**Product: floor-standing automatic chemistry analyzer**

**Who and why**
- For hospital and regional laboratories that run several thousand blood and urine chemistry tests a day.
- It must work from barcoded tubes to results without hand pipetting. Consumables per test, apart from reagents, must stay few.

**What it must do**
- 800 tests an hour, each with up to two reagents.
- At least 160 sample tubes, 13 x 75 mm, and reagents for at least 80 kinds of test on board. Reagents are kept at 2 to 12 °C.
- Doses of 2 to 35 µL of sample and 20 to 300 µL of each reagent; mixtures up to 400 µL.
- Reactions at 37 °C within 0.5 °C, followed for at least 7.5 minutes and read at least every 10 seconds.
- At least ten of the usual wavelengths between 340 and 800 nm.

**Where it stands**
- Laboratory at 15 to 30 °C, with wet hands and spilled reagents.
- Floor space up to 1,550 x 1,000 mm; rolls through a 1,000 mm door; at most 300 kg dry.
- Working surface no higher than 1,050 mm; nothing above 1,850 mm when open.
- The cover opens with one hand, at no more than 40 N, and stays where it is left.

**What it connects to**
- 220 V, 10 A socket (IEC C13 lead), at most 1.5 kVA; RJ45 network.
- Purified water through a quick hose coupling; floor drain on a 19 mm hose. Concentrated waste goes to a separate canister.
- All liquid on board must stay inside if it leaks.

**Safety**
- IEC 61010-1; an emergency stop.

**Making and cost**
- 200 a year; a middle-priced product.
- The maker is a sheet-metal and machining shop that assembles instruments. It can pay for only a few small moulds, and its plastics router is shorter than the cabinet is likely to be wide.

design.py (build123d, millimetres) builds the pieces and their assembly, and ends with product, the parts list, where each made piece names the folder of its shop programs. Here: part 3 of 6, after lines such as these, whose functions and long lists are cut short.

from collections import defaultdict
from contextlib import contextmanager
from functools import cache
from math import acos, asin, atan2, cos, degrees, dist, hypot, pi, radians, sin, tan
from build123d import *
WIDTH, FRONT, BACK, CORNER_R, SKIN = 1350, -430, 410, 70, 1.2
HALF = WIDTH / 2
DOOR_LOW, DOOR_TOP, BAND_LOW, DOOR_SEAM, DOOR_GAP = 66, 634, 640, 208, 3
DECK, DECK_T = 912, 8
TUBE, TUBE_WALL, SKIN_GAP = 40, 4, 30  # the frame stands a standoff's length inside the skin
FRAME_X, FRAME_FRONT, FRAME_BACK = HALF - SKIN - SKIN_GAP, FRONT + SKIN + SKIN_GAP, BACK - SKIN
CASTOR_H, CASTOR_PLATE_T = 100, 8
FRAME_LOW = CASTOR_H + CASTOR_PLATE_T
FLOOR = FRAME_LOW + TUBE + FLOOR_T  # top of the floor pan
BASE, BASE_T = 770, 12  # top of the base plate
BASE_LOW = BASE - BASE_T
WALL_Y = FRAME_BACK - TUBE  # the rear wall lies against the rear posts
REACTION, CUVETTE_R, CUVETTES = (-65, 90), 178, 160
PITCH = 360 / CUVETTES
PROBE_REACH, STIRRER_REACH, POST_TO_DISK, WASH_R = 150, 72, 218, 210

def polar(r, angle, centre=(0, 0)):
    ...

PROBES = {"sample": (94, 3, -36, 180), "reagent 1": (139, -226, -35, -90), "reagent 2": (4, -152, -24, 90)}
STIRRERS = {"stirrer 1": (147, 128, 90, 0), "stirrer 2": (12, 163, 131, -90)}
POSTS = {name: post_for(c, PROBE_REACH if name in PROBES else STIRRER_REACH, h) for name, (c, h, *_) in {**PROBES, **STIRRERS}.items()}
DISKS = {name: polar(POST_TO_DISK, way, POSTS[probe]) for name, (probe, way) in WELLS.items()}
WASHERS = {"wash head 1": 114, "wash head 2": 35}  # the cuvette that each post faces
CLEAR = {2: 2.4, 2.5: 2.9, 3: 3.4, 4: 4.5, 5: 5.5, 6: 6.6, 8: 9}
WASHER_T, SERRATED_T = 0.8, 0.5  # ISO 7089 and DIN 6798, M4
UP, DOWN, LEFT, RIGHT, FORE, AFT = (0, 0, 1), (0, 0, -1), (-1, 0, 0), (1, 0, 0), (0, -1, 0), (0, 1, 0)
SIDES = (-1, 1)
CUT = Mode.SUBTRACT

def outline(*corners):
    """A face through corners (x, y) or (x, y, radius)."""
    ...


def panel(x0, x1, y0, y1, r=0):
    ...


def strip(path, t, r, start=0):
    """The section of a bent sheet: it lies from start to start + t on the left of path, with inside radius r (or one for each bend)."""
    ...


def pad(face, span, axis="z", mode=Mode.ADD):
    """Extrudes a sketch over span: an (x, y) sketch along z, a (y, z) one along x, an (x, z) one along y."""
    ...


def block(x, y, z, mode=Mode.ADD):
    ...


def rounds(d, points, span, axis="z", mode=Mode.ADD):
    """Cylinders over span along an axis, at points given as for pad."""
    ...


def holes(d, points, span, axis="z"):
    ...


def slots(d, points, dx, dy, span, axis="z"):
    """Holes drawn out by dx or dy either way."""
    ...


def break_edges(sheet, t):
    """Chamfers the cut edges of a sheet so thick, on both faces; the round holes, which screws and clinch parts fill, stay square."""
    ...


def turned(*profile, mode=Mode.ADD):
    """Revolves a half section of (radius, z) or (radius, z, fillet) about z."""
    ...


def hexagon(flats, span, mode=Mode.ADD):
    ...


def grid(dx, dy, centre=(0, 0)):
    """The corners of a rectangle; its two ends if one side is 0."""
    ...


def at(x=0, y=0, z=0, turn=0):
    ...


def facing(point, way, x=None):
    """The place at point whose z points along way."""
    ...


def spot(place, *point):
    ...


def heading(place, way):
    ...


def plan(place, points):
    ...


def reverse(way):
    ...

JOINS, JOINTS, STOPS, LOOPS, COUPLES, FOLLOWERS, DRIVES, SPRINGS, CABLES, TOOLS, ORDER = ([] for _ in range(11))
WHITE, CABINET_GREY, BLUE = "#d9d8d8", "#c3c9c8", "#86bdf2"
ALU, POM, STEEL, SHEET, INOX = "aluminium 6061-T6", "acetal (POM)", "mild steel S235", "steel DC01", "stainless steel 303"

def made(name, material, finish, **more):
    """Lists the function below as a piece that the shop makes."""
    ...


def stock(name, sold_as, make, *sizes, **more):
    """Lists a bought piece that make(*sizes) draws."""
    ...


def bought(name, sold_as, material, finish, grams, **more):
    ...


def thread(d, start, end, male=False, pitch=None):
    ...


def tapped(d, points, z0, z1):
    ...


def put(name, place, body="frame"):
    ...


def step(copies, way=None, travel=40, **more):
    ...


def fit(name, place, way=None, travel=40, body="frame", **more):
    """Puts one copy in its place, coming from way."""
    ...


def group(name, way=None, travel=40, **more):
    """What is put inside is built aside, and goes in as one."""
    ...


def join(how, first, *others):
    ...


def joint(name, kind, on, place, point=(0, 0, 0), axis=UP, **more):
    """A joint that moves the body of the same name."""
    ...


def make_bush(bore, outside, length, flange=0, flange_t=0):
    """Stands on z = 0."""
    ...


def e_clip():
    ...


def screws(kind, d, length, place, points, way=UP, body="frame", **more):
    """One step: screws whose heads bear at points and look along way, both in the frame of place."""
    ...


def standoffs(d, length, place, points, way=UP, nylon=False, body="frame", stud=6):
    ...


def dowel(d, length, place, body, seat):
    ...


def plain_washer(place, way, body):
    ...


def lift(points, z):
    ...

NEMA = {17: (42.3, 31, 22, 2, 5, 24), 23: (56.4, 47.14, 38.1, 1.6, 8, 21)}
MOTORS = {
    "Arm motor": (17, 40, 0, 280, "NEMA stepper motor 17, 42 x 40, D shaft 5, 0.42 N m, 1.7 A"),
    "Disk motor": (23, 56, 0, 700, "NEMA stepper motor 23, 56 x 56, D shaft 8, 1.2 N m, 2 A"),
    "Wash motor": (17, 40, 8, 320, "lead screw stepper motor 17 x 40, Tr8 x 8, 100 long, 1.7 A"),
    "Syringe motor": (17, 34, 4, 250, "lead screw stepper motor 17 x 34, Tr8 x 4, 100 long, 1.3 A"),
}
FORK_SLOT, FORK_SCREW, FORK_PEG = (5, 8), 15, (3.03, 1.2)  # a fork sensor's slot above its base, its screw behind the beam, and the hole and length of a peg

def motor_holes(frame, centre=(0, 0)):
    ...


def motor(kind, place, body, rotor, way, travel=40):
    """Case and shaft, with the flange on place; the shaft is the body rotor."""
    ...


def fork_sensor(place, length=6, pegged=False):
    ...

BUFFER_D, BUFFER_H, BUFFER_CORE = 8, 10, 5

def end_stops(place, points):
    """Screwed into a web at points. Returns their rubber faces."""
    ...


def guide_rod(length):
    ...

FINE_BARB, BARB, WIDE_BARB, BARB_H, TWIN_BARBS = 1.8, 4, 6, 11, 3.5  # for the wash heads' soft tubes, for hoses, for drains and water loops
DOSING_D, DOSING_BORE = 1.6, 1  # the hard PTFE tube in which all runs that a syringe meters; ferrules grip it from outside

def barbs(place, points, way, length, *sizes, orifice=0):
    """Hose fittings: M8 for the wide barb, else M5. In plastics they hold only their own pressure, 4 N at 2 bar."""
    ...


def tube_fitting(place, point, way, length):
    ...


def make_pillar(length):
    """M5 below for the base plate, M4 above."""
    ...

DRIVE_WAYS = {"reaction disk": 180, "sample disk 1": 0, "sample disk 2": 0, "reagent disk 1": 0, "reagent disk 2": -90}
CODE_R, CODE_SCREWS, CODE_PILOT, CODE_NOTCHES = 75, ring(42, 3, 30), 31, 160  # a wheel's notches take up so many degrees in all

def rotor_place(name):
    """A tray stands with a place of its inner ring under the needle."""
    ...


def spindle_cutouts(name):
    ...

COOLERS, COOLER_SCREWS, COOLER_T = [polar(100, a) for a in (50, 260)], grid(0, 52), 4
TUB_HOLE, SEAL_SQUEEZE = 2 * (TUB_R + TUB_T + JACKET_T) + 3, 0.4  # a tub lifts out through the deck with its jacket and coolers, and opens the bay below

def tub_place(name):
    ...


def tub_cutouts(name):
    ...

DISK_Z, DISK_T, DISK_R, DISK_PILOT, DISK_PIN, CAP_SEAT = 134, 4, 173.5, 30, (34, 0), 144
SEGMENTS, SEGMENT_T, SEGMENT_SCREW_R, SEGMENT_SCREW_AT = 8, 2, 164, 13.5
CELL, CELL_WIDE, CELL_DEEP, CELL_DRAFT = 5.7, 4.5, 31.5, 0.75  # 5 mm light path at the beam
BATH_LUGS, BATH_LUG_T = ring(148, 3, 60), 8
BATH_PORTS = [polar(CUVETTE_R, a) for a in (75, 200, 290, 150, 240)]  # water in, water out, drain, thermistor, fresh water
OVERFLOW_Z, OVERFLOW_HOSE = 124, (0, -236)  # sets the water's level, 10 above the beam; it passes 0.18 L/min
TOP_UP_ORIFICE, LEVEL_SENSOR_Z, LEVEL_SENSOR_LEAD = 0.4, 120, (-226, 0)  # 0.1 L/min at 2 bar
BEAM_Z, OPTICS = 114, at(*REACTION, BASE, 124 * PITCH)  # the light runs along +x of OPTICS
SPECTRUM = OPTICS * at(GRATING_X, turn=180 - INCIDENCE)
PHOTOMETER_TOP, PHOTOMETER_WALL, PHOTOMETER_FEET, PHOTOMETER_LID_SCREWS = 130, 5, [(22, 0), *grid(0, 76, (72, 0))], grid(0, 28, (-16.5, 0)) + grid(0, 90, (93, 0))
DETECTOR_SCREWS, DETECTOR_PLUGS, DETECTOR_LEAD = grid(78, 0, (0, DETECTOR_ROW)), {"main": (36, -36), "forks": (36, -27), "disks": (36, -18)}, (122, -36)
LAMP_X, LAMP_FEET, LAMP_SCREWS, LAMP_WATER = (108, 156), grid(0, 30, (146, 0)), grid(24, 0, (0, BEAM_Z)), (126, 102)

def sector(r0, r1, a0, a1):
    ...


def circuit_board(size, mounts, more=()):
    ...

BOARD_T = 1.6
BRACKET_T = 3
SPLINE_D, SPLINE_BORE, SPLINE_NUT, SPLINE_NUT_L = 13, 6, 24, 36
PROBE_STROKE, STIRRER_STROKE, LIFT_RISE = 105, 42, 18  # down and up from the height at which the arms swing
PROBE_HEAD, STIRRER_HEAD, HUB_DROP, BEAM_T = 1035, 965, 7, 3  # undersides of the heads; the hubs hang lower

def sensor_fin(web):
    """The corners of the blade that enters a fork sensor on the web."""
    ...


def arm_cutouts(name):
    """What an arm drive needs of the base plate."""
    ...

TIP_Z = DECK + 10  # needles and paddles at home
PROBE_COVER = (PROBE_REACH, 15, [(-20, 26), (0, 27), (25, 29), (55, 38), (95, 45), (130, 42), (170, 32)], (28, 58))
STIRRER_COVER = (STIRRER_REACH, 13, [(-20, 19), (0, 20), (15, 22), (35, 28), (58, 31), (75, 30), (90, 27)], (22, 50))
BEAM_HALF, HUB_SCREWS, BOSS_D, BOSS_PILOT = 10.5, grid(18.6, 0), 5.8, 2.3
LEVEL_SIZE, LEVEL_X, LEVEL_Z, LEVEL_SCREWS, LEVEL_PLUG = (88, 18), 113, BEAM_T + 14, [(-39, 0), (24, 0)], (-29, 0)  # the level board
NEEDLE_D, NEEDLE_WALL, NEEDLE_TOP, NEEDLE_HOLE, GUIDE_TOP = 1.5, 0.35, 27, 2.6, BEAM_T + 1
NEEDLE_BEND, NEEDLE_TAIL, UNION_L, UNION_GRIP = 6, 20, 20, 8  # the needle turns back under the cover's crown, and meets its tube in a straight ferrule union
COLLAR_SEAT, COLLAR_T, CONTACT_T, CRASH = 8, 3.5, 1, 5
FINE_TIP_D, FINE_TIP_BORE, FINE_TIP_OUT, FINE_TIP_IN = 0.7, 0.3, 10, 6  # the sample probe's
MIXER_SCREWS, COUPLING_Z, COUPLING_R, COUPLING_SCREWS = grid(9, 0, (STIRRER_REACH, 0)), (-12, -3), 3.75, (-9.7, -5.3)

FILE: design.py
@made("Needle guide", POM, "white plastic")
def make_needle_guide():
    """Insulates the needle, which is the level sensor's electrode."""
    with BuildPart() as guide:
        turned((0.8, -11), (2, -11), (3.4, -6), (3.4, -0.5), (3.53, 0), (3.53, BEAM_T), (4.5, BEAM_T), (4.5, GUIDE_TOP), (0.8, GUIDE_TOP))
    return guide.part


def bent_needle(high):
    with BuildPart() as needle:
        with BuildLine(Plane.XZ):
            FilletPolyline((0, 0), (0, high), (-NEEDLE_TAIL, high), radius=NEEDLE_BEND)
        with BuildSketch():
            Circle(NEEDLE_D / 2)
            Circle(NEEDLE_D / 2 - NEEDLE_WALL, mode=CUT)
        sweep()
    return needle.part


@made("Probe needle", "stainless steel 316", "stainless steel")
def make_probe_needle():
    return bent_needle(PROBE_HEAD + NEEDLE_TOP - TIP_Z)


@made("Sample needle", "stainless steel 316", "stainless steel")
def make_sample_needle():
    return bent_needle(PROBE_HEAD + NEEDLE_TOP - TIP_Z - FINE_TIP_OUT)


@bought("Needle union", f"straight compression union with two nuts and ferrules, steel tube {NEEDLE_D} to PTFE tube {DOSING_D}, 35 bar", "stainless steel 316", "stainless steel", 3)
def make_needle_union():
    """Body, ferrules and nuts are drawn as one, the ferrule swaged on the needle"""
    with BuildPart() as union:
        rounds(4, [(0, 0)], (0, UNION_L))
        for span in ((0, 6), (8, UNION_L - 8), (UNION_L - 6, UNION_L)):
            hexagon(5, span)
        holes(NEEDLE_D - 2 * NEEDLE_WALL, [(0, 0)], (0, UNION_L))
        holes(NEEDLE_D, [(0, 0)], (0, UNION_GRIP))
        holes(DOSING_D, [(0, 0)], (UNION_L - UNION_GRIP, UNION_L))
    return union.part


@made("Sample needle tip", "stainless steel 316", "stainless steel")
def make_sample_needle_tip():
    """Fine enough to part a dose of two microlitres cleanly."""
    return make_bush(FINE_TIP_BORE, FINE_TIP_D, FINE_TIP_OUT + FINE_TIP_IN)


@made("Needle contact", "brass C360", "brass")
def make_needle_contact():
    return make_bush(NEEDLE_D + 0.1, 7, CONTACT_T)


@made("Needle collar", "brass C360", "brass")
def make_needle_collar():
    """Seats the spring, half a millimetre off the guide; its neck is the stop under the level board."""
    with BuildPart() as collar:
        add(make_bush(NEEDLE_D + 0.1, 3.6, LEVEL_Z - CRASH - COLLAR_SEAT, 7, COLLAR_T))
        holes(2, [(0, -COLLAR_T / 2)], (-4, 0), "y")
    return collar.part


NEEDLE_WIRE, NEEDLE_SPRING_D, NEEDLE_SPRING_FREE, NEEDLE_SPRING_FITTED = 0.4, 5, 12, LEVEL_Z - COLLAR_SEAT


@made("Needle spring", "stainless steel 304", "stainless steel")
def make_needle_spring():
    return make_bush(NEEDLE_SPRING_D - 2 * NEEDLE_WIRE, NEEDLE_SPRING_D, NEEDLE_SPRING_FITTED)


@made("Level board", "FR4", "#1f6b3a plastic")
def make_level_board():
    return circuit_board(LEVEL_SIZE, LEVEL_SCREWS, [(NEEDLE_HOLE, (PROBE_REACH - LEVEL_X, 0))])


MIXER = "DC motor 12 x 20, 12 V, 3000 rpm, 2 mN m"


@bought("Paddle motor", MIXER, STEEL, "nickel", 9, threads=tapped(2, grid(9, 0), 0, 3))
def make_paddle_motor():
    with BuildPart() as case:
        turned((0.8, -1.5), (2, -1.5), (2, 0), (6, 0), (6, 20, 0.5), (0, 20), (0, 16), (0.8, 16))
        holes(2, grid(9, 0), (0, 3))
    return case.part


@bought("Paddle motor shaft", MIXER, INOX, "ground steel", 0.4)
def make_paddle_motor_shaft():
    return make_bush(0, 1.5, 25.9)


@made("Paddle coupling", INOX, "stainless steel")
def make_paddle_coupling():
    """One set screw holds the paddle, and one from the other side the motor's shaft."""
    (low, top), bore = COUPLING_Z, NEEDLE_D / 2 + 0.025
    with BuildPart() as coupling:
        turned((bore, low), (COUPLING_R - 0.5, low), (COUPLING_R, low + 0.5), (COUPLING_R, top), (bore, top))
        holes(2.5, [(0, z) for z in COUPLING_SCREWS], (-COUPLING_R - 1, COUPLING_R + 1), "y")
    return coupling.part


PADDLE_FLAT, PADDLE_LENGTH = 12, STIRRER_HEAD + sum(COUPLING_Z) / 2 - TIP_Z


@made("Paddle", "stainless steel 316", "stainless steel")
def make_paddle():
    d = NEEDLE_D
    with BuildPart() as paddle:
        block((-0.2 * d, 0.2 * d), (-0.98 * d, 0.98 * d), (0, PADDLE_FLAT))
        with BuildSketch(Plane.XY.offset(PADDLE_FLAT)):
            Ellipse(0.2 * d, 0.98 * d)
        with BuildSketch(Plane.XY.offset(PADDLE_FLAT + 1.2 * d)):
            Circle(d / 2)
        loft()
        rounds(d, [(0, 0)], (PADDLE_FLAT + 1.2 * d, PADDLE_LENGTH))
    return paddle.part


def head_place(name):
    return at(*POSTS[name], PROBE_HEAD if name in PROBES else STIRRER_HEAD, {**PROBES, **STIRRERS}[name][2])

def fit_head(name):
    place, arm, probe = head_place(name), f"{name} arm", name in PROBES
    kind, sizes = ("Probe", PROBE_COVER) if probe else ("Stirrer", STIRRER_COVER)
    tip, low = place * Pos(sizes[0], 0, 0), TIP_Z - place.position.Z
    with group(f"{name} head", UP, 20):
        plate = fit(f"{kind} beam", place, body=arm)
        fit("Head hub", place, DOWN, 10, arm)
        screws("Cap", 2.5, 8, place, lift(HUB_SCREWS, BEAM_T), UP, arm)
        grommet = stock("Lead grommet", "flanged cable bush 6 x 9, nylon", make_bush, SPLINE_BORE, SPLINE_BORE + 3, BEAM_T - 0.5, 11, 1, material="PA6", finish="black plastic", grams=0.2)
        join("press", plate, fit(grommet, place * facing((0, 0, BEAM_T), DOWN), UP, 8, arm))
        if probe:
            needle, board, seat = joint(f"{name} needle", "slide", arm, tip, range=[0, CRASH]), place * Pos(LEVEL_X, 0, 0), tip * Pos(0, 0, COLLAR_SEAT)
            join("press", plate, fit("Needle guide", tip, UP, 18, arm))
            standoffs(3, LEVEL_Z - BEAM_T, board, lift(LEVEL_SCREWS, BEAM_T), body=arm, stud=BEAM_T)
            collar, spring = fit("Needle collar", seat, UP, 20, needle), fit("Needle spring", seat, UP, 20, arm)
            level = fit("Level board", board * Pos(0, 0, LEVEL_Z), UP, 15, arm)
            screws("Button", 3, 6, board, lift(LEVEL_SCREWS, LEVEL_Z + BOARD_T), UP, arm)
            with group(f"{name} needle unit", UP, 140):  # silver-soldered
                tool = tube = fit("Sample needle", tip * Pos(0, 0, low + FINE_TIP_OUT), body=needle) if name == "sample" else fit("Probe needle", tip * Pos(0, 0, low), body=needle)
                contact = fit("Needle contact", tip * Pos(0, 0, LEVEL_Z + BOARD_T), DOWN, 140, needle)
                join("solder", tube, contact)
                if name == "sample":
                    tool = fit("Sample needle tip", tip * Pos(0, 0, low), DOWN, 10, needle)
                    join("solder", tube, tool)
                join("crimp", tube, fit("Needle union", tip * facing((UNION_GRIP - NEEDLE_TAIL, 0, NEEDLE_TOP), LEFT), heading(tip, LEFT), 12, needle))
            screws("Set", 2, 3, seat, [(0, -NEEDLE_D / 2 - 3, -COLLAR_T / 2)], FORE, needle)
            SPRINGS.append({"copy": spring, "from": [needle, spot(seat, 0, 0, 0)], "to": [arm, spot(tip, 0, 0, LEVEL_Z)]})
            STOPS.extend({"joint": needle, "at": end, "between": [piece, level]} for end, piece in ((0, contact), (CRASH, collar)))
        else:
            paddle = joint(f"{name} paddle", "hinge", arm, tip)
            mixer = step([put("Paddle motor", tip * Pos(0, 0, BEAM_T), arm), put("Paddle motor shaft", tip * Pos(0, 0, sum(COUPLING_Z) / 2), paddle)], UP, 20)
            screws("Cap", 2, 5, place, lift(MIXER_SCREWS, 0), DOWN, arm)
            fit("Paddle coupling", tip, DOWN, 10, paddle)
            tool = fit("Paddle", tip * Pos(0, 0, low), DOWN, 10, paddle)
            for side, z in zip(SIDES, COUPLING_SCREWS):
                screws("Set", 2.5, 3, tip, [(0, side * COUPLING_R, z)], (0, side, 0), paddle)
            DRIVES.append({"joint": paddle, "by": mixer, "rated": 0.002, "peak": 0.005, "speed": 12000})
        fit(f"{kind} cover", place, UP, 30, arm)
        screws("Tapping", 2.9, 9.5, place, [(x, 0, 0) for x in sizes[3]], DOWN, arm)
    screws("Set", 4, 6, place, [(0, -12.22, -HUB_DROP / 2)], FORE, arm)
    TOOLS.append({"on": tool, "at": spot(tip, 0, 0, low), "payload_kg": 0.001})


# ---- wash wells: water enters high at the side, runs down needle or paddle and drains through the foot
WELL_D, WELL_TOP, WELL_FLOOR, WELL_INLET, WELL_HOSE = 20, DECK + 2 - BASE, TIP_Z - PROBE_STROKE - 5 - BASE, 129, 42  # the inlet lies above all that a full cuvette wets of a paddle
WELL_ORIFICE = 0.7  # at each well's valve: 4.8 mL/s at 2 bar, which enter at 0.9 m/s and are a quarter of what the drain passes
WELL_HEADINGS = {"sample": -36, "reagent 1": -90, "reagent 2": -90, "stirrer 1": 90, "stirrer 2": 131}
WELL_INLETS = {"sample": -90, "reagent 1": -90, "reagent 2": 180, "stirrer 1": 25, "stirrer 2": 90}


def well_place(name):
    return at(*polar(PROBE_REACH if name in PROBES else STIRRER_REACH, WELL_HEADINGS[name], POSTS[name]), BASE, WELL_INLETS[name])


@made("Wash well", POM, "#e2dccb plastic")
def make_wash_well():
    r = WELL_D / 2
    with BuildPart() as well:
        turned((4, 0), (r, 0), (r, WELL_TOP - 1), (r - 1, WELL_TOP), (7, WELL_TOP), (6, WELL_TOP - 1), (6, WELL_FLOOR), (3.4, WELL_FLOOR - 2.6 / tan(radians(59))), (3.4, 14), (4, 14))
        holes(5, [(0, WELL_INLET)], (0, r), "x")
    return well.part


@bought("Drain fitting", "bulkhead hose fitting M8 x 22, barb 6", "PP", "white plastic", 2, threads=[thread(8, (0, 0, 0), (0, 0, -22), True)])
def make_drain_fitting():
    with BuildPart() as fitting:
        turned((2, -22), (4, -22), (4, 0), (3, 0), (3, 9), (3.5, 9), (2.6, 15), (2, 15))
        hexagon(13, (0, 4))
        holes(4, [(0, 0)], (0, 4))
    return fitting.part


def fit_well(name):
    place = well_place(name)
    with group(f"{name} well", UP, 30):
        fit("Wash well", place)
        barbs(place, [(WELL_D / 2, 0, WELL_INLET)], RIGHT, 4, BARB)
    fit("Drain fitting", place * facing((0, 0, -BASE_T), DOWN), DOWN, 280)


# ================================================================ screw lift, for the wash heads and the syringes
# Its origin lies on the post's or plunger's axis, under the frame; it is drawn at home, near the top of its stroke.
SLIDE_X, SLIDE_WEB, SLIDE_HIGH, SLIDE_SCREW, SLIDE_ROD = (-30, 78), 29, 91, 28, (56, 0)
SLIDER_TOP, SLIDER_T, SLIDE_STROKE, SLIDE_RISE, SLIDE_BUFFER_X = 77, 14, 42, 3, 14
SLIDER_LOW = SLIDER_TOP - SLIDER_T
SLIDE_FEET, SLIDE_BACK_SCREWS, NUT_SCREWS, HEAD_SCREWS = [(-20, 0), (70, 0)], [(-14, 30), (62, 30)], grid(0, 16, (SLIDE_SCREW, 0)), grid(26, 0)
SLIDE_BUFFERS = (SLIDER_TOP + SLIDE_RISE + BUFFER_D / 2, SLIDER_LOW - SLIDE_STROKE - BUFFER_D / 2)
SLIDE_SENSOR, SLIDE_LEAD, POST_PINS, PLUNGER_HOLE = facing((-2, SLIDE_WEB, SLIDER_LOW + 5), FORE, LEFT), 34, grid(9.6, 0), 5.5


@made("Slide frame", SHEET, "zinc steel")
def make_slide_frame():
    t, back, top = BRACKET_T, SLIDE_WEB + BRACKET_T, (SLIDE_HIGH, SLIDE_HIGH + BRACKET_T)
    with BuildPart() as frame:
        pad(strip([(-24, 0), (back, 0), (back, top[1]), (-20, top[1])], t, t), SLIDE_X, "x")
        holes(NEMA[17][2] + 0.3, [(SLIDE_SCREW, 0)], (0, t))
        holes(CLEAR[3], motor_holes(17, (SLIDE_SCREW, 0)), (0, t))
        holes(3, SLIDE_FEET, (0, t))
        holes(CLEAR[4], [SLIDE_ROD], (0, top[1]))
        holes(16, [(0, 0)], top)
        holes(10, [(SLIDE_SCREW, 0)], top)
        holes(3.4, motor_holes(17, (SLIDE_SCREW, 0)), top)  # for the driver
        holes(3, HEAD_SCREWS, top)
        holes(3, [(SLIDE_BUFFER_X, z) for z in SLIDE_BUFFERS] + [spot(SLIDE_SENSOR, FORK_SCREW, 0, 0)[::2]], (SLIDE_WEB, back), "y")
        holes(CLEAR[4], SLIDE_BACK_SCREWS, (SLIDE_WEB, back), "y")
    return frame.part


@made("Slider", POM, "black plastic")
def make_slider():
    span = (SLIDER_LOW, SLIDER_TOP)
    with BuildPart() as slider:
        pad(outline((-10, -12, 6), (66, -12, 6), (66, 12, 6), (20, 12, 4.5), (20, SLIDE_WEB - 3, 1), *sensor_fin(SLIDE_WEB), (3, 12, 4.5), (-10, 12, 6)), span)
        holes(PLUNGER_HOLE, [(0, 0)], span)  # a plunger finds its seal's axis before its screw is tightened
        holes(2, POST_PINS, span)
        holes(10.4, [(SLIDE_SCREW, 0)], span)
        holes(3, NUT_SCREWS, span)
        holes(8.03, [SLIDE_ROD], span)
    return slider.part


def make_lead_nut():
    with BuildPart() as nut:
        turned((4.02, -5), (5.1, -5), (5.1, -3.5), (11, -3.5), (11, 0), (5.1, 0), (5.1, 10), (4.02, 10))
        holes(3.5, grid(0, 16), (-4, 0))
    return nut.part


def fit_screw_lift(name, kind, place):
    """The unit on the bench, without its post or plunger."""
    lead, sold_as, t, side = MOTORS[kind][2], MOTORS[kind][4], BRACKET_T, heading(place, FORE)
    joint(name, "slide", "frame", place, (*SLIDE_ROD, SLIDER_TOP), range=[-SLIDE_STROKE, SLIDE_RISE])
    frame, seat = fit("Slide frame", place), place * Pos(SLIDE_SCREW, 0, 0)
    buffers = end_stops(place, [(SLIDE_BUFFER_X, SLIDE_WEB, z) for z in SLIDE_BUFFERS])
    with group(f"{name} slider", side, 70):
        slider = fit("Slider", place, body=name)
        nut = fit(stock(f"{kind} nut", sold_as, make_lead_nut, material="brass C360", finish="brass", grams=14), seat * Pos(0, 0, SLIDER_LOW), DOWN, 15, name)
        screws("Button", 3, 12, place, lift(NUT_SCREWS, SLIDER_LOW - 3.5), DOWN, name)
        fit(guide_rod(SLIDE_HIGH - t), place * Pos(*SLIDE_ROD, t), DOWN, 40)
    screws("Button", 4, 10, place, [(*SLIDE_ROD, SLIDE_HIGH + t)])
    screws("Button", 4, 10, place, [(*SLIDE_ROD, 0)], DOWN)
    fork_sensor(place * SLIDE_SENSOR)
    driver = motor(kind, seat, "frame", f"{name} motor", DOWN, 105)
    screws("Button", 3, 6, seat, lift(motor_holes(17), t))
    COUPLES.append({"follows": f"{name} motor", "drive": name, "ratio": -360 / lead, "between": [driver[1], nut], "unit": True})
    DRIVES.append({"joint": name, "by": driver, "rated": 80 if lead == 4 else 60, "peak": 150 if lead == 4 else 120, "speed": 50 if lead == 4 else 120})
    STOPS.extend({"joint": name, "at": end, "between": [slider, buffer]} for end, buffer in zip((SLIDE_RISE, -SLIDE_STROKE), buffers))
    return frame, slider


# ================================================================ wash heads; +x points away from the reaction disk's axis
POST_D, POST_FLATS, CARRIER_Z, CARRIER_T, WASH_NUT_H = 14, 10, 967 - BASE, 6, 19
KEY_PLAY = 0.05  # of the post's square in the carrier; until the nut is tight, the drying block can shift 0.25 either way
SLEEVE_Z = CARRIER_Z + CARRIER_T
POST_NECK, POST_TOP = SLEEVE_Z - 0.5, SLEEVE_Z + 13
WASH_CUVETTES, WASH_NEEDLE_D, WASH_NEEDLE_WALL, WASH_NEEDLE_TOP, WASH_MITRE = (5, -7, -11, -15), 2, 0.3, 1010 - BASE, 10
WASH_INSET = 0.7  # three needles stand so far inside the cuvettes' circle, to leave room for an overflow tube
WASH_SEATS = [at(*polar(CUVETTE_R - WASH_INSET * (k < 0), k * PITCH, (-WASH_R, 0)), 0, k * PITCH) for k in WASH_CUVETTES]
WASH_TUBE_HOLES = {"wash head 1": (0, -56), "wash head 2": (24, 48)}
TIE_Z = DECK + 42 - BASE  # a tie gathers the front head's tubes
DRYER, DRYER_H, DRYER_NOSE, DRYER_CONE, DRYER_LIFT = (4.2, 3.1), 8, 2.5, 30, 0.4  # the drying block leaves 0.3 to the cuvette's walls; its cone leads it in
WASH_OVERTRAVEL = 1  # lowered, the needles stand on the cuvettes' floors, and are lifted so far against their springs
WASH_TIP = DISK_Z + DISK_T + SEGMENT_T - CELL_DEEP + SLIDE_STROKE - WASH_OVERTRAVEL
SLEEVE_OUTER, SLEEVE_BORE, SLEEVE_H, SLEEVE_FLOOR, SLEEVE_SLOT, PLUG_H, WASH_COLLAR_H, WASH_GIVE = 9, 6, 22, 1.5, 2.1, 2.5, 4.5, 8
SLEEVE_SCREW_Z, WASH_SPRING_Z, WASH_GUIDE = SLEEVE_FLOOR + WASH_COLLAR_H / 2, SLEEVE_FLOOR + WASH_COLLAR_H, WASH_NEEDLE_D + 0.2
WASH_SPRING_FREE, WASH_SPRING_FITTED = 17.5, SLEEVE_H - PLUG_H - WASH_SPRING_Z  # 1 to 3 N
# An overflow tube is soldered beside each filling needle, ends 6 under the cuvette's rim, and is cranked to rise beside the sleeve.
SPILL_D, SPILL_WALL, SPILL_BEND, SPILL_TIP, SPILL_KNEE, SPILL_TOP = 1.5, 0.2, 3, WASH_TIP + CELL_DEEP - 6, CARRIER_Z - 11.5, SLEEVE_Z + 20
SPILL_LEG = ((WASH_NEEDLE_D + SPILL_D) / 2 + 0.02, 9)  # outward from the needle, and along the ring
FILL_ORIFICE = 0.3  # 0.9 mL/s at 2 bar, a quarter of what the overflow tube draws


def post_key(flats):
    """A square with one corner cut, so that the carrier goes on one way only."""
    h = flats / 2
    return [(-h, -h), (h, -h), (h, h - 2), (h - 2, h), (-h, h)]


@made("Wash post", ALU, "#d4d4d2 anodised aluminium", threads=[thread(8, (0, 0, POST_NECK + 3), (0, 0, POST_TOP), True), thread(4, (0, 0, SLIDER_TOP), (0, 0, SLIDER_TOP + 13))])
def make_wash_post():
    r, top = POST_D / 2 - 0.02, POST_TOP
    with BuildPart() as post:
        turned((0, SLIDER_TOP), (r - 0.5, SLIDER_TOP), (r, SLIDER_TOP + 0.5), (r, POST_NECK), (3.1, POST_NECK), (3.1, POST_NECK + 3), (4, POST_NECK + 3), (4, top - 0.8), (3.2, top), (0, top))
        pad(panel(-8, 8, -8, 8) - outline(*post_key(POST_FLATS - KEY_PLAY)), (CARRIER_Z, POST_NECK), mode=CUT)
        holes(4, [(0, 0)], (SLIDER_TOP, SLIDER_TOP + 15))
        holes(2, POST_PINS, (SLIDER_TOP, SLIDER_TOP + 6))
    return post.part


def wash_points(u=0, v=0):
    return [tuple(spot(seat, u, v, 0)[:2]) for seat in WASH_SEATS]


@made("Wash carrier", "aluminium 5052-H32", "#d4d4d2 anodised aluminium")
def make_wash_carrier():
    with BuildPart() as carrier:
        with BuildSketch():
            with Locations((-WASH_R, 0)):
                add(sector(CUVETTE_R - 7, CUVETTE_R + 7, WASH_CUVETTES[-1] * PITCH, WASH_CUVETTES[0] * PITCH))
            with Locations(*[polar(CUVETTE_R, WASH_CUVETTES[k] * PITCH, (-WASH_R, 0)) for k in (0, -1)]):
                Circle(7.5)
            add(panel(CUVETTE_R - WASH_R - 3, 0, -14, 14))
            Circle(17)
            add(outline(*post_key(POST_FLATS)), mode=CUT)
        extrude(amount=CARRIER_T)
        holes(5, wash_points(), (0, CARRIER_T))
        holes(SPILL_D + 1, wash_points(*SPILL_LEG)[1:], (0, CARRIER_T))
    return carrier.part


@made("Wash nut", ALU, "#d4d4d2 anodised aluminium", threads=tapped(8, [(0, 0)], 0, WASH_NUT_H))
def make_wash_nut():
    """Knurled, and turned by hand."""
    with BuildPart() as nut:
        turned((4, 0), (10, 0), (10, 6), (12.5, 6), (13, 6.5), (13, WASH_NUT_H - 1), (12, WASH_NUT_H), (4, WASH_NUT_H))
    return nut.part


@made("Needle sleeve", POM, "white plastic")
def make_needle_sleeve():
    """Pressed into the carrier, with a clip below. The collar's set screw runs in its slot, and keeps the needle from turning."""
    low, guide, r, bore = -CARRIER_T, WASH_GUIDE / 2, SLEEVE_OUTER / 2, SLEEVE_BORE / 2
    with BuildPart() as sleeve:
        turned((guide, low - 2), (2.1, low - 2), (2.53, low - 1.5), (2.53, low - 0.75), (2, low - 0.75), (2, low), (2.53, low), (2.53, 0), (r, 0), (r, SLEEVE_H), (bore, SLEEVE_H), (bore, SLEEVE_FLOOR), (guide, SLEEVE_FLOOR))
        slots(SLEEVE_SLOT, [(0, SLEEVE_SCREW_Z + WASH_GIVE / 2)], 0, WASH_GIVE / 2 + 0.5, (2, r), "x")
    return sleeve.part


@made("Sleeve cap", POM, "white plastic")
def make_sleeve_cap():
    """Pressed into the sleeve; its nose guides the spring and stops the collar."""
    guide, r, plug, nose = WASH_GUIDE / 2, SLEEVE_OUTER / 2, SLEEVE_BORE / 2 + 0.045, WASH_SPRING_Z + WASH_GIVE - SLEEVE_H
    with BuildPart() as cap:
        turned((guide, nose), (1.9, nose), (1.9, -PLUG_H), (plug - 0.3, -PLUG_H), (plug, 0.3 - PLUG_H), (plug, 0), (r, 0), (r, 1), (guide, 1))
    return cap.part


@made("Wash collar", INOX, "stainless steel")
def make_wash_collar():
    with BuildPart() as collar:
        add(make_bush(WASH_NEEDLE_D + 0.05, SLEEVE_BORE - 0.2, WASH_COLLAR_H))
        holes(2, [(0, WASH_COLLAR_H / 2)], (0, 4), "x")
    return collar.part


@made("Wash spring", "stainless steel 304", "stainless steel")
def make_wash_spring():
    return make_bush(NEEDLE_SPRING_D - 2 * NEEDLE_WIRE, NEEDLE_SPRING_D, WASH_SPRING_FITTED)


@made("Wash needle", "stainless steel 316", "stainless steel")
def make_wash_needle():
    """Its tip is mitred, so that it still draws when it stands on the floor."""
    r, rise = WASH_NEEDLE_D / 2, WASH_NEEDLE_D * tan(radians(WASH_MITRE))
    with BuildPart() as needle:
        add(make_bush(WASH_NEEDLE_D - 2 * WASH_NEEDLE_WALL, WASH_NEEDLE_D, WASH_NEEDLE_TOP - WASH_TIP))
        pad(outline((-3 * r, -rise), (3 * r, -rise), (3 * r, 2 * rise)), (-2, 2), "y", CUT)
    return needle.part


@made("Overflow tube", "stainless steel 316", "stainless steel")
def make_overflow_tube():
    with BuildPart() as tube:
        with BuildLine(Plane.YZ):
            FilletPolyline((0, SPILL_TIP), (0, SPILL_KNEE), (SPILL_LEG[1], SPILL_KNEE), (SPILL_LEG[1], SPILL_TOP), radius=SPILL_BEND)
        with BuildSketch(Plane.XY.offset(SPILL_TIP)):
            Circle(SPILL_D / 2)
            Circle(SPILL_D / 2 - SPILL_WALL, mode=CUT)
        sweep()
    return tube.part


@made("Drying block", "PVC", "white plastic")
def make_drying_block():
    with BuildPart() as wiper:
        block(*[(-size / 2, size / 2) for size in DRYER], (0, DRYER_H))
        bore = WASH_NEEDLE_D / 2 + 0.025
        turned((bore, 0), (DRYER_NOSE / 2, 0), (DRYER_NOSE / 2 + DRYER_H * tan(radians(DRYER_CONE)), DRYER_H), (bore, DRYER_H), mode=Mode.INTERSECT)
    return wiper.part


def wash_place(name):
    return at(*polar(WASH_R, WASHERS[name] * PITCH, REACTION), BASE, WASHERS[name] * PITCH)


def fit_wash_lift(name):
    place = wash_place(name)
    with group(f"{name} lift", UP, 60):
        frame, slider = fit_screw_lift(name, "Wash motor", place)
        bush = stock("Post bush", "flanged bush, polymer, 14 x 16 x 9", make_bush, POST_D + 0.03, 16, 8, 20, 1, material=POM, finish="#d8c86a plastic", grams=0.8)
        join("press", frame, fit(bush, place * facing((0, 0, SLIDE_HIGH + BRACKET_T), DOWN), UP, 12))
        with group(f"{name} post", UP, 30):
            post = fit("Wash post", place, body=name)
            pins = [dowel(2, 10, place * facing((*pin, SLIDER_TOP + 4.5), DOWN), name, post) for pin in POST_PINS]
        join("press", slider, *pins)
        plain_washer(place * Pos(0, 0, SLIDER_LOW - WASHER_T), DOWN, name)
        screws("Cap", 4, 25, place, [(0, 0, SLIDER_LOW - WASHER_T)], DOWN, name)
    screws("Cap", 3, 16, place, lift(SLIDE_FEET, -BASE_T), DOWN)


@bought("Tube tie", "cable tie 2.5 x 100, nylon, trimmed", "PA6", "white plastic", 0.2)
def make_tube_tie():
    with BuildPart() as tie:
        add(make_bush(13, 15, 2.5))
        block((7, 11), (-2.2, 2.2), (-1, 3.5))
    return tie.part


def fit_wash_head(name):
    place, fills = wash_place(name), name == "wash head 2"
    with group(f"{name} carrier", UP, 30):
        carrier = fit("Wash carrier", place * Pos(0, 0, CARRIER_Z), body=name)
        for k, (cuvette, seat) in enumerate(zip(WASH_CUVETTES, WASH_SEATS)):
            foot = place * seat
            sleeve, slide = foot * at(z=SLEEVE_Z, turn=180 * fills), joint(f"{name} needle {k + 1}", "slide", name, foot, (0, 0, SLEEVE_Z), range=[0, WASH_GIVE])
            holder = fit("Needle sleeve", sleeve, UP, 12, name)
            join("press", carrier, holder)
            join("snap", fit(e_clip(), foot * Pos(0, 0, CARRIER_Z - 0.725), heading(foot, LEFT), 10, name), holder)
            collar, spring = fit("Wash collar", sleeve * Pos(0, 0, SLEEVE_FLOOR), UP, 25, slide), fit("Wash spring", sleeve * Pos(0, 0, WASH_SPRING_Z), UP, 20, name)
            cap = fit("Sleeve cap", sleeve * Pos(0, 0, SLEEVE_H), UP, 10, name)
            join("press", holder, cap)
            if fills:
                with group(f"{slide} unit", DOWN, 50):
                    needle = fit("Wash needle", foot * Pos(0, 0, WASH_TIP), body=slide)
                    if k == 0:  # the last stage
                        join("glue", needle, fit("Drying block", foot * Pos(0, 0, WASH_TIP + DRYER_LIFT), DOWN, 10, slide))
                    else:
                        join("solder", needle, fit("Overflow tube", foot * Pos(SPILL_LEG[0], 0, 0), heading(foot, RIGHT), 5, slide))
            else:
                needle = fit("Wash needle", foot * Pos(0, 0, WASH_TIP), DOWN, 50, slide)
            screws("Set", 2, 4, sleeve, [(WASH_NEEDLE_D / 2 + 4, 0, SLEEVE_SCREW_Z)], RIGHT, slide)
            SPRINGS.append({"copy": spring, "from": [slide, spot(sleeve, 0, 0, WASH_SPRING_Z)], "to": [name, spot(sleeve, 0, 0, SLEEVE_H - PLUG_H)]})
            STOPS.extend({"joint": slide, "at": end, "between": [collar, other]} for end, other in ((0, holder), (WASH_GIVE, cap)))
            FOLLOWERS.append({"joint": slide, "between": [needle, f"Cuvette segment-{(WASHERS[name] + cuvette) * SEGMENTS // CUVETTES + 1}"], "toward": -1})
    fit("Wash nut", place * Pos(0, 0, SLEEVE_Z), UP, 20, name)
    if not fills:
        fit("Tube tie", place * Pos(*WASH_TUBE_HOLES[name], TIE_Z), in_place="tied")
    TOOLS.append({"on": carrier, "at": spot(place * WASH_SEATS[1], 0, 0, WASH_TIP), "payload_kg": 0.02})


def wash_cutouts(name):
    place, span = Pos(0, 0, -BASE) * wash_place(name), (-BASE_T, 0)
    pad(place * panel(4, 62, -31, 23, 4), span, mode=CUT)
    holes(CLEAR[3], plan(place, SLIDE_FEET), span)
    holes(16, plan(place, [WASH_TUBE_HOLES[name]]), span)
    holes(10, plan(place * SLIDE_SENSOR, [(SLIDE_LEAD, 0, 9)]), span)


# ================================================================ syringes: plunger pumps on the screw lift
PLUNGERS = {"sample": 1.2, "reagent 1": 3.2, "reagent 2": 3.2}  # 50 and 360 microlitres a stroke; 300 take 0.75 s
BARREL_TOP, BARREL_SIDE, SEAL_H, RETAINER_T, RETAINER_R = 66, 44, 4, 2, 9


@made("Syringe barrel", "acrylic", "clear")
def make_syringe_barrel():
    with BuildPart() as barrel:
        turned((RETAINER_R + 0.03, 0), (17.5, 0), (17.5, 5), (9, 5), (9, BARREL_TOP), (2.5, BARREL_TOP), (2.5, BARREL_TOP - 12), (2.1, BARREL_TOP - 12),
               (2.1, RETAINER_T + SEAL_H), (4.5, RETAINER_T + SEAL_H), (4.5, RETAINER_T), (RETAINER_R + 0.03, RETAINER_T))
        holes(CLEAR[3], HEAD_SCREWS, (0, 5))
        holes(5, [(0, BARREL_SIDE)], (-10, -4), "y")
        holes(2, [(0, BARREL_SIDE)], (-5, 0), "y")
    return barrel.part


@made("Seal retainer", POM, "white plastic")
def make_seal_retainer():
    """Centres the barrel on the frame, and keeps the seal in it against the pressure."""
    with BuildPart() as retainer:
        turned((2, -BRACKET_T), (7.5, -BRACKET_T), (7.95, 0.5 - BRACKET_T), (7.95, 0), (RETAINER_R, 0), (RETAINER_R, RETAINER_T), (2, RETAINER_T))
    return retainer.part


def make_plunger(d):
    with BuildPart() as plunger:
        turned((2, 0), (5, 0), (5, 8), (d / 2, 8), (d / 2, 68), (0, 68), (0, 7), (2, 7))
    return plunger.part


def fit_syringe(probe, place):
    name, d = f"{probe} syringe", PLUNGERS[probe]
    top = place * Pos(0, 0, SLIDE_HIGH + BRACKET_T)
    with group(f"{name} unit", FORE, 60):
        fit_screw_lift(name, "Syringe motor", place)
        fit(stock(f"Plunger {d}", f"zirconia plunger {d} x 60 in a steel foot, M4", make_plunger, d, material="stainless steel 316", finish="white plastic", grams=6, threads=tapped(4, [(0, 0)], 0, 7)), place * Pos(0, 0, SLIDER_TOP), UP, 25, name)
        fit("Seal retainer", top, UP, 60)
        with group(f"{name} head", UP, 60):
            barrel = fit("Syringe barrel", top)
            seal = stock(f"Plunger seal {d}", f"spring-loaded polyethylene plunger seal {d} x 9 x 4", make_bush, d, 9.09, SEAL_H, material="HDPE", finish="white plastic", grams=0.25)
            join("press", barrel, fit(seal, top * Pos(0, 0, RETAINER_T), DOWN, 10))
            tube_fitting(top, (0, 0, BARREL_TOP), UP, 10)
            tube_fitting(top, (0, -9, BARREL_SIDE), FORE, 4)
        screws("Button", 3, 8, top, lift(HEAD_SCREWS, 5))
        plain_washer(place * Pos(0, 0, SLIDER_LOW - WASHER_T), DOWN, name)
        screws("Cap", 4, 20, place, [(0, 0, SLIDER_LOW - WASHER_T)], DOWN, name)  # last, once the seal has centred the plunger
    screws("Button", 4, 8, place, [(x, SLIDE_WEB, z) for x, z in SLIDE_BACK_SCREWS], FORE)


# ================================================================ frame, welded from square tube
POST_X, POST_YS = FRAME_X - TUBE / 2, (FRAME_FRONT + TUBE / 2, FRAME_BACK - TUBE / 2)
MIDDLE_Y, LONG_RAIL, SIDE_RAIL = sum(POST_YS) / 2, 2 * POST_X - TUBE, POST_YS[1] - POST_YS[0] - TUBE
RAIL_LEVELS = (FRAME_LOW + TUBE / 2, BAND_LOW - TUBE / 2, BASE_LOW - TUBE / 2)  # floor, door head, base plate
BEARER_X, REAR_POST_TOP, UPRIGHT_W, UPRIGHT_TOP = 225, 1060, 80, 1108
LONG_RAIL_TOPS, LONG_RAIL_FACES, SIDE_RAIL_HOLES, DRY_FLOOR_SCREW = (-570, 0, 570), (-400, 400), (-270, 270), 260
BACK_ROWS = (450, 930, 1030)
CASTOR, CASTOR_PITCH, CASTOR_TRAIL, FOOT = (474, 79), (61.5, 51.5), 30, (617, 104)  # x, and how far inside the frame's front or back
CASTOR_TURNS, FOOT_LIFTS, FOOT_LENGTH = {-1: 0, 1: 50}, {-1: 1, 1: 22}, 130  # a foot lifts its corner by 22 with all of the plate's thread in use
LUG_T, LUG_HALF, LUG_LEVELS, DOOR_PIN_D, PIN_GROOVE = 4, 5, (124, 606), 5, 4.3
OUTER_PIVOT, MIDDLE_PIVOT = (HALF - 15, FRONT + CORNER_R - 12), (11 - DOOR_SEAM, FRONT + 7)
CATCH_XS, CATCH_Z, BAND_SCREWS = (-245, 170, 245), 628, (-330, 330)
STAY_XS, STAY_EYES, STAY_Y, DOOR_OPEN = (-450, 0, 450), (-410, 40, 410), FRONT + SKIN + 8, 90  # a wire stay runs from the door rail to each door's upper rib
STRAP_XS, STRAP_EYES = (-550, -150, 550), (-515, -115, 515)  # and so does a copper earth strap, on screws of its own
GREY_PAINT, TUBE_R = "#8d9294 paint", 2 * TUBE_WALL


def square_tube(length, axis, wide=TUBE):
    for inset, mode in ((0, Mode.ADD), (TUBE_WALL, CUT)):
        pad(panel(inset - wide / 2, wide / 2 - inset, inset - TUBE / 2, TUBE / 2 - inset, TUBE_R - inset), length, axis, mode)


WALL_OF_TUBE = (TUBE / 2 - TUBE_WALL - 1, TUBE / 2)


@made("Long rail", STEEL, GREY_PAINT)
def make_long_rail():
    with BuildPart() as rail:
        square_tube((-LONG_RAIL / 2, LONG_RAIL / 2), "x")
        holes(4, [(x, 0) for x in (*LONG_RAIL_TOPS, DRY_FLOOR_SCREW)], WALL_OF_TUBE)
        holes(4, [(x, 0) for x in LONG_RAIL_FACES], WALL_OF_TUBE, "y")
    return rail.part


@made("Door rail", STEEL, GREY_PAINT)
def make_door_rail():
    with BuildPart() as rail:
        square_tube((-LONG_RAIL / 2, LONG_RAIL / 2), "x")
        holes(4, [(x, -5) for x in BAND_SCREWS], WALL_OF_TUBE)
        holes(4, [(x, CATCH_Z - RAIL_LEVELS[1]) for x in STAY_XS + STRAP_XS], reverse(WALL_OF_TUBE), "y")
        holes(3, [p for x in CATCH_XS for p in grid(30, 0, (x, CATCH_Z - RAIL_LEVELS[1]))], reverse(WALL_OF_TUBE), "y")
    return rail.part


@made("Side rail", STEEL, GREY_PAINT)
def make_side_rail():
    with BuildPart() as rail:
        square_tube((-SIDE_RAIL / 2, SIDE_RAIL / 2), "y")
        holes(4, [(0, 0)], WALL_OF_TUBE)
        holes(4, [(y, 0) for y in SIDE_RAIL_HOLES], WALL_OF_TUBE, "x")
        holes(13.5, grid(0, SIDE_RAIL + 2 * (TUBE - FOOT[1]), (FOOT[0] - POST_X, 0)), (-TUBE, TUBE))  # room for the levelling screws
    return rail.part


@made("Front post", STEEL, GREY_PAINT)
def make_front_post():
    with BuildPart() as post:
        square_tube((FRAME_LOW, BASE_LOW), "z")
    return post.part


@made("Rear post", STEEL, GREY_PAINT)
def make_rear_post():
    with BuildPart() as post:
        square_tube((FRAME_LOW, REAR_POST_TOP), "z")
        holes(4, [(0, z) for z in WALL_ROWS], reverse(WALL_OF_TUBE), "y")
        holes(4, [(0, z) for z in (BACK_ROWS[0], BACK_ROWS[2])], WALL_OF_TUBE, "y")
        holes(4, [(0, z) for _, z in SURROUND_SCREWS], (-TUBE, TUBE), "x")
    return post.part


@made("Hinge upright", STEEL, GREY_PAINT)
def make_hinge_upright():
    with BuildPart() as upright:
        square_tube((BASE_LOW, UPRIGHT_TOP), "z", UPRIGHT_W)
        holes(4, [(side * x, PIVOT_Z + z) for side in SIDES for x, z in CHEEK_SCREWS], reverse(WALL_OF_TUBE), "y")
        holes(4, [(0, z) for z in BACK_ROWS[1:]], WALL_OF_TUBE, "y")
    return upright.part


@made("Castor plate", STEEL, GREY_PAINT, threads=tapped(12, [FOOT], -4, 4) + tapped(8, grid(*CASTOR_PITCH, CASTOR), -4, 4))
def make_castor_plate():
    with BuildPart() as plate:
        pad(panel(CASTOR[0] - 45, FRAME_X - 2, 2, CASTOR[1] + 42, 6), (-CASTOR_PLATE_T / 2, CASTOR_PLATE_T / 2))
        holes(8, grid(*CASTOR_PITCH, CASTOR), (-5, 5))
        holes(12, [FOOT], (-5, 5))
    return plate.part


def door_lug(reach):
    with BuildPart() as lug:
        pad(outline((-LUG_HALF, -LUG_HALF, LUG_HALF), (reach, -LUG_HALF), (reach, LUG_HALF), (-LUG_HALF, LUG_HALF, LUG_HALF)), (0, LUG_T))
        holes(4, [(0, 0)], (0, LUG_T))
    return lug.part


@made("Corner lug", STEEL, GREY_PAINT)
def make_corner_lug():
    return door_lug(OUTER_PIVOT[0] - FRAME_X)


@made("Front lug", STEEL, GREY_PAINT)
def make_front_lug():
    return door_lug(FRAME_FRONT - MIDDLE_PIVOT[1])


@made("Door pin", INOX, "stainless steel")
def make_door_pin():
    """Pressed into its lug; the door is dropped on it, and a clip on the upper pin keeps it there."""
    r = DOOR_PIN_D / 2 - 0.03
    with BuildPart() as pin:
        turned((0, -LUG_T), (1.6, -LUG_T), (2.012, 0.6 - LUG_T), (2.012, 0), (3.8, 0), (3.8, 2), (r, 2), (r, PIN_GROOVE), (2, PIN_GROOVE), (2, PIN_GROOVE + 0.75), (r, PIN_GROOVE + 0.75), (r, 6.5), (2, 7), (0, 7))
    return pin.part


CASTOR_NAME = "swivel castor, top plate 77 x 67, 75 x 25 polyurethane, 100 kg"


@bought("Castor top", CASTOR_NAME, STEEL, "zinc steel", 150)
def make_castor_top():
    with BuildPart() as top:
        pad(panel(-38.5, 38.5, -33.5, 33.5, 6), (-2.5, 0))
        rounds(50, [(0, 0)], (-7, -2.5))
        rounds(12, [(0, 0)], (-14, -7))
        rounds(18, [(0, 0)], (-16, -14))
        holes(8.4, grid(*CASTOR_PITCH), (-3, 0))
    return top.part


@bought("Castor fork", CASTOR_NAME, STEEL, "zinc steel", 190)
def make_castor_fork():
    axle = (-CASTOR_TRAIL, 37.5 - CASTOR_H)
    with BuildPart() as fork:
        rounds(50, [(0, 0)], (-13.95, -7.05))
        for side in SIDES:
            pad(outline((17, -12), (-24, -12), (axle[0] - 14, axle[1] - 11, 10), (axle[0] + 11, axle[1] - 11, 10)), (side * 16, side * 18.5), "y")
            rounds(14, [axle], (side * 18.5, side * 25), "y")
        rounds(8, [axle], (-28, 28), "y")
        holes(12.1, [(0, 0)], (-14, 0))
    return fork.part


@bought("Castor wheel", CASTOR_NAME, "PA6", "light grey plastic", 45)
def make_castor_wheel():
    with BuildPart() as wheel:
        turned((4.05, -15.9), (9, -15.9), (9, -7), (24, -7), (25, -12.5), (28, -12.5), (28, 12.5), (25, 12.5), (24, 7), (9, 7), (9, 15.9), (4.05, 15.9))
    return wheel.part


@bought("Castor tyre", CASTOR_NAME, "TPU", "#8a2838 plastic", 50)
def make_castor_tyre():
    with BuildPart() as tyre:
        turned((28, -12.5), (37.5, -12.5, 4), (37.5, 12.5, 4), (28, 12.5))
    return tyre.part


@bought("Levelling foot", f"levelling screw M12 x {FOOT_LENGTH} with ball end", STEEL, "zinc steel", 133, threads=[thread(12, (0, 0, 32), (0, 0, FOOT_LENGTH), True)])
def make_levelling_foot():
    with BuildPart() as foot:
        with Locations((0, 0, 11)):
            Sphere(11)
        rounds(12, [(0, 0)], (15, FOOT_LENGTH))
        hexagon(19, (23, 32))
    return foot.part


# ================================================================ base plate and deck
DECK_LOW, DECK_SEAM, DECK_EDGE_R, REACTION_OPENING, POST_HOLE, WELL_HOLE = DECK - DECK_T, REACTION[0], 4, 392, 18, WELL_D + 3

HATCH_X, HATCH_Y, HATCH_R, HATCH_SEAM = (-280, 135), (-395, -137), 15, 2
DECK_SCREWS = [(-615, -335), (-265, -335), (-110, -335), (-620, -20), (-590, 335), (-250, 325), (-110, 335), (-20, -335), (245, -335), (615, -335), (620, -20), (600, 325), (60, 335), (285, 325), (275, -20),
               (-255, -185), (30, -115), (210, -110), (-615, 30), (625, 60), (620, -210)]
HATCH_SCREWS = [(x, y) for x, y in DECK_SCREWS if HATCH_X[0] < x < HATCH_X[1] and HATCH_Y[0] < y < HATCH_Y[1]]
# Pillars without a screw, where the operator leans to change cuvettes and under the hatch's seam
DECK_PROPS = [(-85, -215), (-285, -50), (-190, HATCH_Y[1]), (DECK_SEAM, HATCH_Y[1]), (HATCH_X[0], -150), (HATCH_X[0], -295), (HATCH_X[1], -345), (HATCH_X[1], -260), (105, HATCH_Y[1])]
DRIP_SIZE, DRIP_CENTRE, DRIP_DEEP, DRIP_T, DRIP_DRAFT = (360, 280), (417, -205), 12, 2.2, 10  # a tray between reagent disk 1 and the electrics
DRIP_SCREWS, DRIP_DRAIN, DRIP_Z = grid(304, 200), (155, 122), BASE_LOW - (DECK_LOW - BASE)
DRIP_TRAY = facing((*DRIP_CENTRE, DRIP_Z), DOWN, LEFT)
SWITCH_WAY = (585, -290)  # for the leads of stop button and hood switch
BASE_SCREWS = [(x, y) for x in LONG_RAIL_TOPS for y in POST_YS] + [(side * POST_X, MIDDLE_Y) for side in SIDES]
OPTICS_WAYS = [(84, 0), (LAMP_WATER[0], -60), (LAMP_WATER[0], 60), LEVEL_SENSOR_LEAD, OVERFLOW_HOSE] + BATH_PORTS  # for hoses and leads


def post_notches(span, play):
    for x, wide in [(side * POST_X, TUBE) for side in SIDES] + [(x, UPRIGHT_W) for x in HINGES]:
        pad(panel(x - wide / 2 - play, x + wide / 2 + play, WALL_Y - play, BACK + 20, 4.5), span, mode=CUT)


@made("Base plate", ALU, "aluminium")
def make_base_plate():
    # Carries every unit, so that one jig sets all their distances
    span = (-BASE_T, 0)
    with BuildPart() as plate:
        pad(panel(-FRAME_X, FRAME_X, FRAME_FRONT, FRAME_BACK - 1, 4), span)
        post_notches(span, 8)
        for name in POSTS:
            arm_cutouts(name)
            holes(8.4, plan(well_place(name), [(0, 0)]), span)
            holes(10, plan(well_place(name), [(WELL_HOSE, 0)]), span)
        for name in DRIVE_WAYS:
            spindle_cutouts(name)
        holes(CLEAR[4], plan(rotor_place("reaction disk"), CODE_SCREWS), span)  # for the key that locks the strobe's setting
        for name in DISKS:
            tub_cutouts(name)
            if "reagent" in name:
                for x, y in COOLERS:
                    pad(Pos(0, 0, -BASE) * tub_place(name) * panel(x - 17, x + 17, y - 7, y + 7, 7), span, mode=CUT)
        for name in WASHERS:
            wash_cutouts(name)
        holes(5, DECK_SCREWS + DECK_PROPS + plan(DRIP_TRAY, DRIP_SCREWS) + plan(OPTICS, BATH_LUGS + LAMP_FEET) + plan(SPECTRUM, PHOTOMETER_FEET), span)
        holes(12, plan(OPTICS, OPTICS_WAYS) + plan(SPECTRUM, [DETECTOR_LEAD]) + [SWITCH_WAY], span)
        holes(CLEAR[4], BASE_SCREWS, span)
    return plate.part


@made("Deck pillar", ALU, "aluminium")
def make_deck_pillar():
    return make_pillar(DECK_LOW - BASE)


def drip_body(out, deep):
    """The tray's hollow, upside down, grown by out."""
    with BuildPart() as body:
        with BuildSketch(Plane.XY.offset(out)):
            RectangleRounded(DRIP_SIZE[0] - 6 + 2 * out, DRIP_SIZE[1] - 6 + 2 * out, 15 + out)
        extrude(amount=-deep - out, taper=-DRIP_DRAFT)
        fillet(body.edges().group_by(Axis.Z)[-1], 3 + out)
    return body.part


@made("Drip tray", "PVC", "grey plastic")
def make_drip_tray():
    with BuildPart() as tray:
        add(drip_body(DRIP_T, DRIP_DEEP))
        add(drip_body(0, DRIP_DEEP + 1), mode=CUT)
        holes(CLEAR[4], DRIP_SCREWS, (0, DRIP_T))
        holes(8.4, [DRIP_DRAIN], (0, DRIP_T))
    return tray.part


def fit_drip_tray():
    """Its screws and drain are bedded in silicone."""
    step([put("Deck pillar", facing((*p, BASE_LOW), DOWN)) for p in plan(DRIP_TRAY, DRIP_SCREWS)], DOWN, DRIP_Z - FLOOR)
    with group("drip tray", DOWN, 60):
        fit("Drip tray", DRIP_TRAY)
        fit("Tub drain", DRIP_TRAY * facing((*DRIP_DRAIN, 0), DOWN), UP, 25)
        fit("Thin nut M8", DRIP_TRAY * Pos(*DRIP_DRAIN, DRIP_T), DOWN, 18)
    screws("Button", 4, 10, DRIP_TRAY, lift(DRIP_SCREWS, DRIP_T), path=[[0, 0, -100], [0, -450, 0]])


@bought("Deck screw", "pan head screw M4 x 16 with snap cap", "stainless steel 304", "#e2dccb plastic", 2, threads=[thread(4, (0, 0, 0), (0, 0, -16), True)])
def make_deck_screw():
    with BuildPart() as screw:
        turned((0, -16), (2, -16), (2, 0), (7.5, 0), (7.5, 2.5, 2), (0, 2.5))
    return screw.part


def hatch_outline(out):
    return panel(HATCH_X[0] - out, HATCH_X[1] + out, HATCH_Y[0] - out, HATCH_Y[1] + out, HATCH_R + out)


@made("Deck hatch", "ABS", WHITE + " plastic")
def make_deck_hatch():
    with BuildPart() as hatch:
        pad(hatch_outline(-HATCH_SEAM / 2), (-DECK_T, 0))
        holes(CLEAR[4], HATCH_SCREWS, (-DECK_T, 0))
    return hatch.part


@bought("Hatch seal", "silicone sponge strip 3 x 6 with adhesive back, 1320 long", "silicone", WHITE + " plastic", 10)
def make_hatch_seal():
    with BuildPart() as seal:
        pad(hatch_outline(HATCH_SEAM / 2 + SEAL_SQUEEZE), (-6, 0))
        pad(hatch_outline(-HATCH_SEAM / 2), (-6, 0), mode=CUT)
    return seal.part


def deck_panel(side):
    """The two halves are cemented along their seam."""
    span = (-DECK_T, 0)
    with BuildPart() as deck:
        pad(outline((-HALF, FRONT, CORNER_R), (HALF, FRONT, CORNER_R), (HALF, BACK), (-HALF, BACK)), span)
        fillet([e for e in deck.edges().group_by(Axis.Z)[-1] if e.center().Y < BACK - 1], DECK_EDGE_R)
        block((DECK_SEAM + side * 0.05, -side * WIDTH), (-WIDTH, WIDTH), span, CUT)
        post_notches(span, 1.5)
        holes(REACTION_OPENING, [REACTION], span)
        holes(TUB_HOLE, DISKS.values(), span)
        pad(hatch_outline(HATCH_SEAM / 2), span, mode=CUT)
        holes(POST_HOLE, POSTS.values(), span)
        holes(WELL_HOLE, [p for name in POSTS for p in plan(well_place(name), [(0, 0)])], span)
        for name, hole in WASH_TUBE_HOLES.items():
            holes(POST_HOLE, plan(wash_place(name), [(0, 0)]), span)
            holes(16, plan(wash_place(name), [hole]), span)
        holes(CLEAR[4], DECK_SCREWS + HOOD_BUMPERS, span)
    return deck.part


@made("Left deck", "ABS", WHITE + " plastic")
def make_left_deck():
    return deck_panel(-1)


@made("Right deck", "ABS", WHITE + " plastic")
def make_right_deck():
    return deck_panel(1)


# ================================================================ skins and doors
DOOR_RETURN, DOOR_END, RIB_T, RIB_DEEP = 20, FRONT + CORNER_R + 2, 2, 20
RIB_LEVELS = [z + LUG_T + 2 for z in LUG_LEVELS]
SKIN_SCREWS = [MIDDLE_Y + y for y in SIDE_RAIL_HOLES]
BAND_FLANGE = HALF - CORNER_R - 12
BAND_STUD, SIDE_STUD, STOP_AT = (-335, 680), (-200, 560), (570, 840)  # earth studs, and the stop button in front, facing the operator
STOP_BUTTON = facing((STOP_AT[0], FRONT, STOP_AT[1]), FORE)


@made("Band", SHEET, CABINET_GREY + " paint")
def make_band():
    """Runs round front and sides; in front it lies on the door rail and carries the deck."""
    with BuildPart() as band:
        pad(strip([(-HALF, BACK), (-HALF, FRONT), (HALF, FRONT), (HALF, BACK)], SKIN, CORNER_R - SKIN), (BAND_LOW, DECK_LOW))
        for z in ((BAND_LOW, BAND_LOW + 5), (DECK_LOW - 5, DECK_LOW)):  # reliefs beside the flanges
            block((-BAND_FLANGE - 1.5, BAND_FLANGE + 1.5), (FRONT, FRONT + SKIN), (z[0], z[1] - 2) if z[0] == BAND_LOW else (z[0] + 2, z[1]), CUT)
        pad(strip([(FRONT + 22, DECK_LOW), (FRONT, DECK_LOW), (FRONT, BAND_LOW), (FRAME_FRONT + 25, BAND_LOW)], SKIN, SKIN), (-BAND_FLANGE, BAND_FLANGE), "x")
        holes(CLEAR[4], [(x, POST_YS[0] - 5) for x in BAND_SCREWS], (BAND_LOW, BAND_LOW + 2))
        holes(CLEAR[4], [(y, RAIL_LEVELS[2]) for y in SKIN_SCREWS], (-HALF, HALF), "x")
        holes(4, [BAND_STUD], (0, HALF), "x")
        holes(22.3, [STOP_AT], (FRONT, 0), "y")
        break_edges(band, SKIN)
    return band.part


@bought("Stop button", "emergency stop switch 22 mm, mushroom 30, latching, two contacts closed at rest", "PA6", "#c0281e plastic", 28, threads=[thread(22, (0, 0, 0), (0, 0, -12), True, 1)])
def make_stop_button():
    with BuildPart() as button:
        turned((0, -30), (10, -30), (10, -12), (11, -12), (11, 0), (14.5, 0), (14.5, 3), (10, 3), (10, 10), (15, 10), (15, 21, 5), (0, 21))
    return button.part


def side_panel(side):
    with BuildPart() as sheet:
        pad(strip([(HALF - 15, DOOR_LOW), (HALF, DOOR_LOW), (HALF, DOOR_TOP), (HALF - 15, DOOR_TOP)], SKIN, SKIN), (DOOR_END + 4, BACK), "y")
        for z in ((0, DOOR_LOW + 2 * SKIN + 0.6), (DOOR_TOP - 2 * SKIN - 0.6, DECK)):  # the flanges leave room for the door's edge and the back panel
            for y in ((FRONT, DOOR_END + 25), (BACK - 2, BACK)):
                block((0, HALF), y, z, CUT)
        holes(CLEAR[4], [(y, z) for y in SKIN_SCREWS for z in RAIL_LEVELS[:2]], (HALF - 2, HALF), "x")
        holes(4, [SIDE_STUD], (HALF - 2, HALF), "x")
        break_edges(sheet, SKIN)
        if side < 0:
            mirror(about=Plane.YZ, mode=Mode.REPLACE)
    return sheet.part


@made("Left side panel", SHEET, CABINET_GREY + " paint")
def make_left_side_panel():
    return side_panel(-1)


@made("Right side panel", SHEET, CABINET_GREY + " paint")
def make_right_side_panel():
    return side_panel(1)
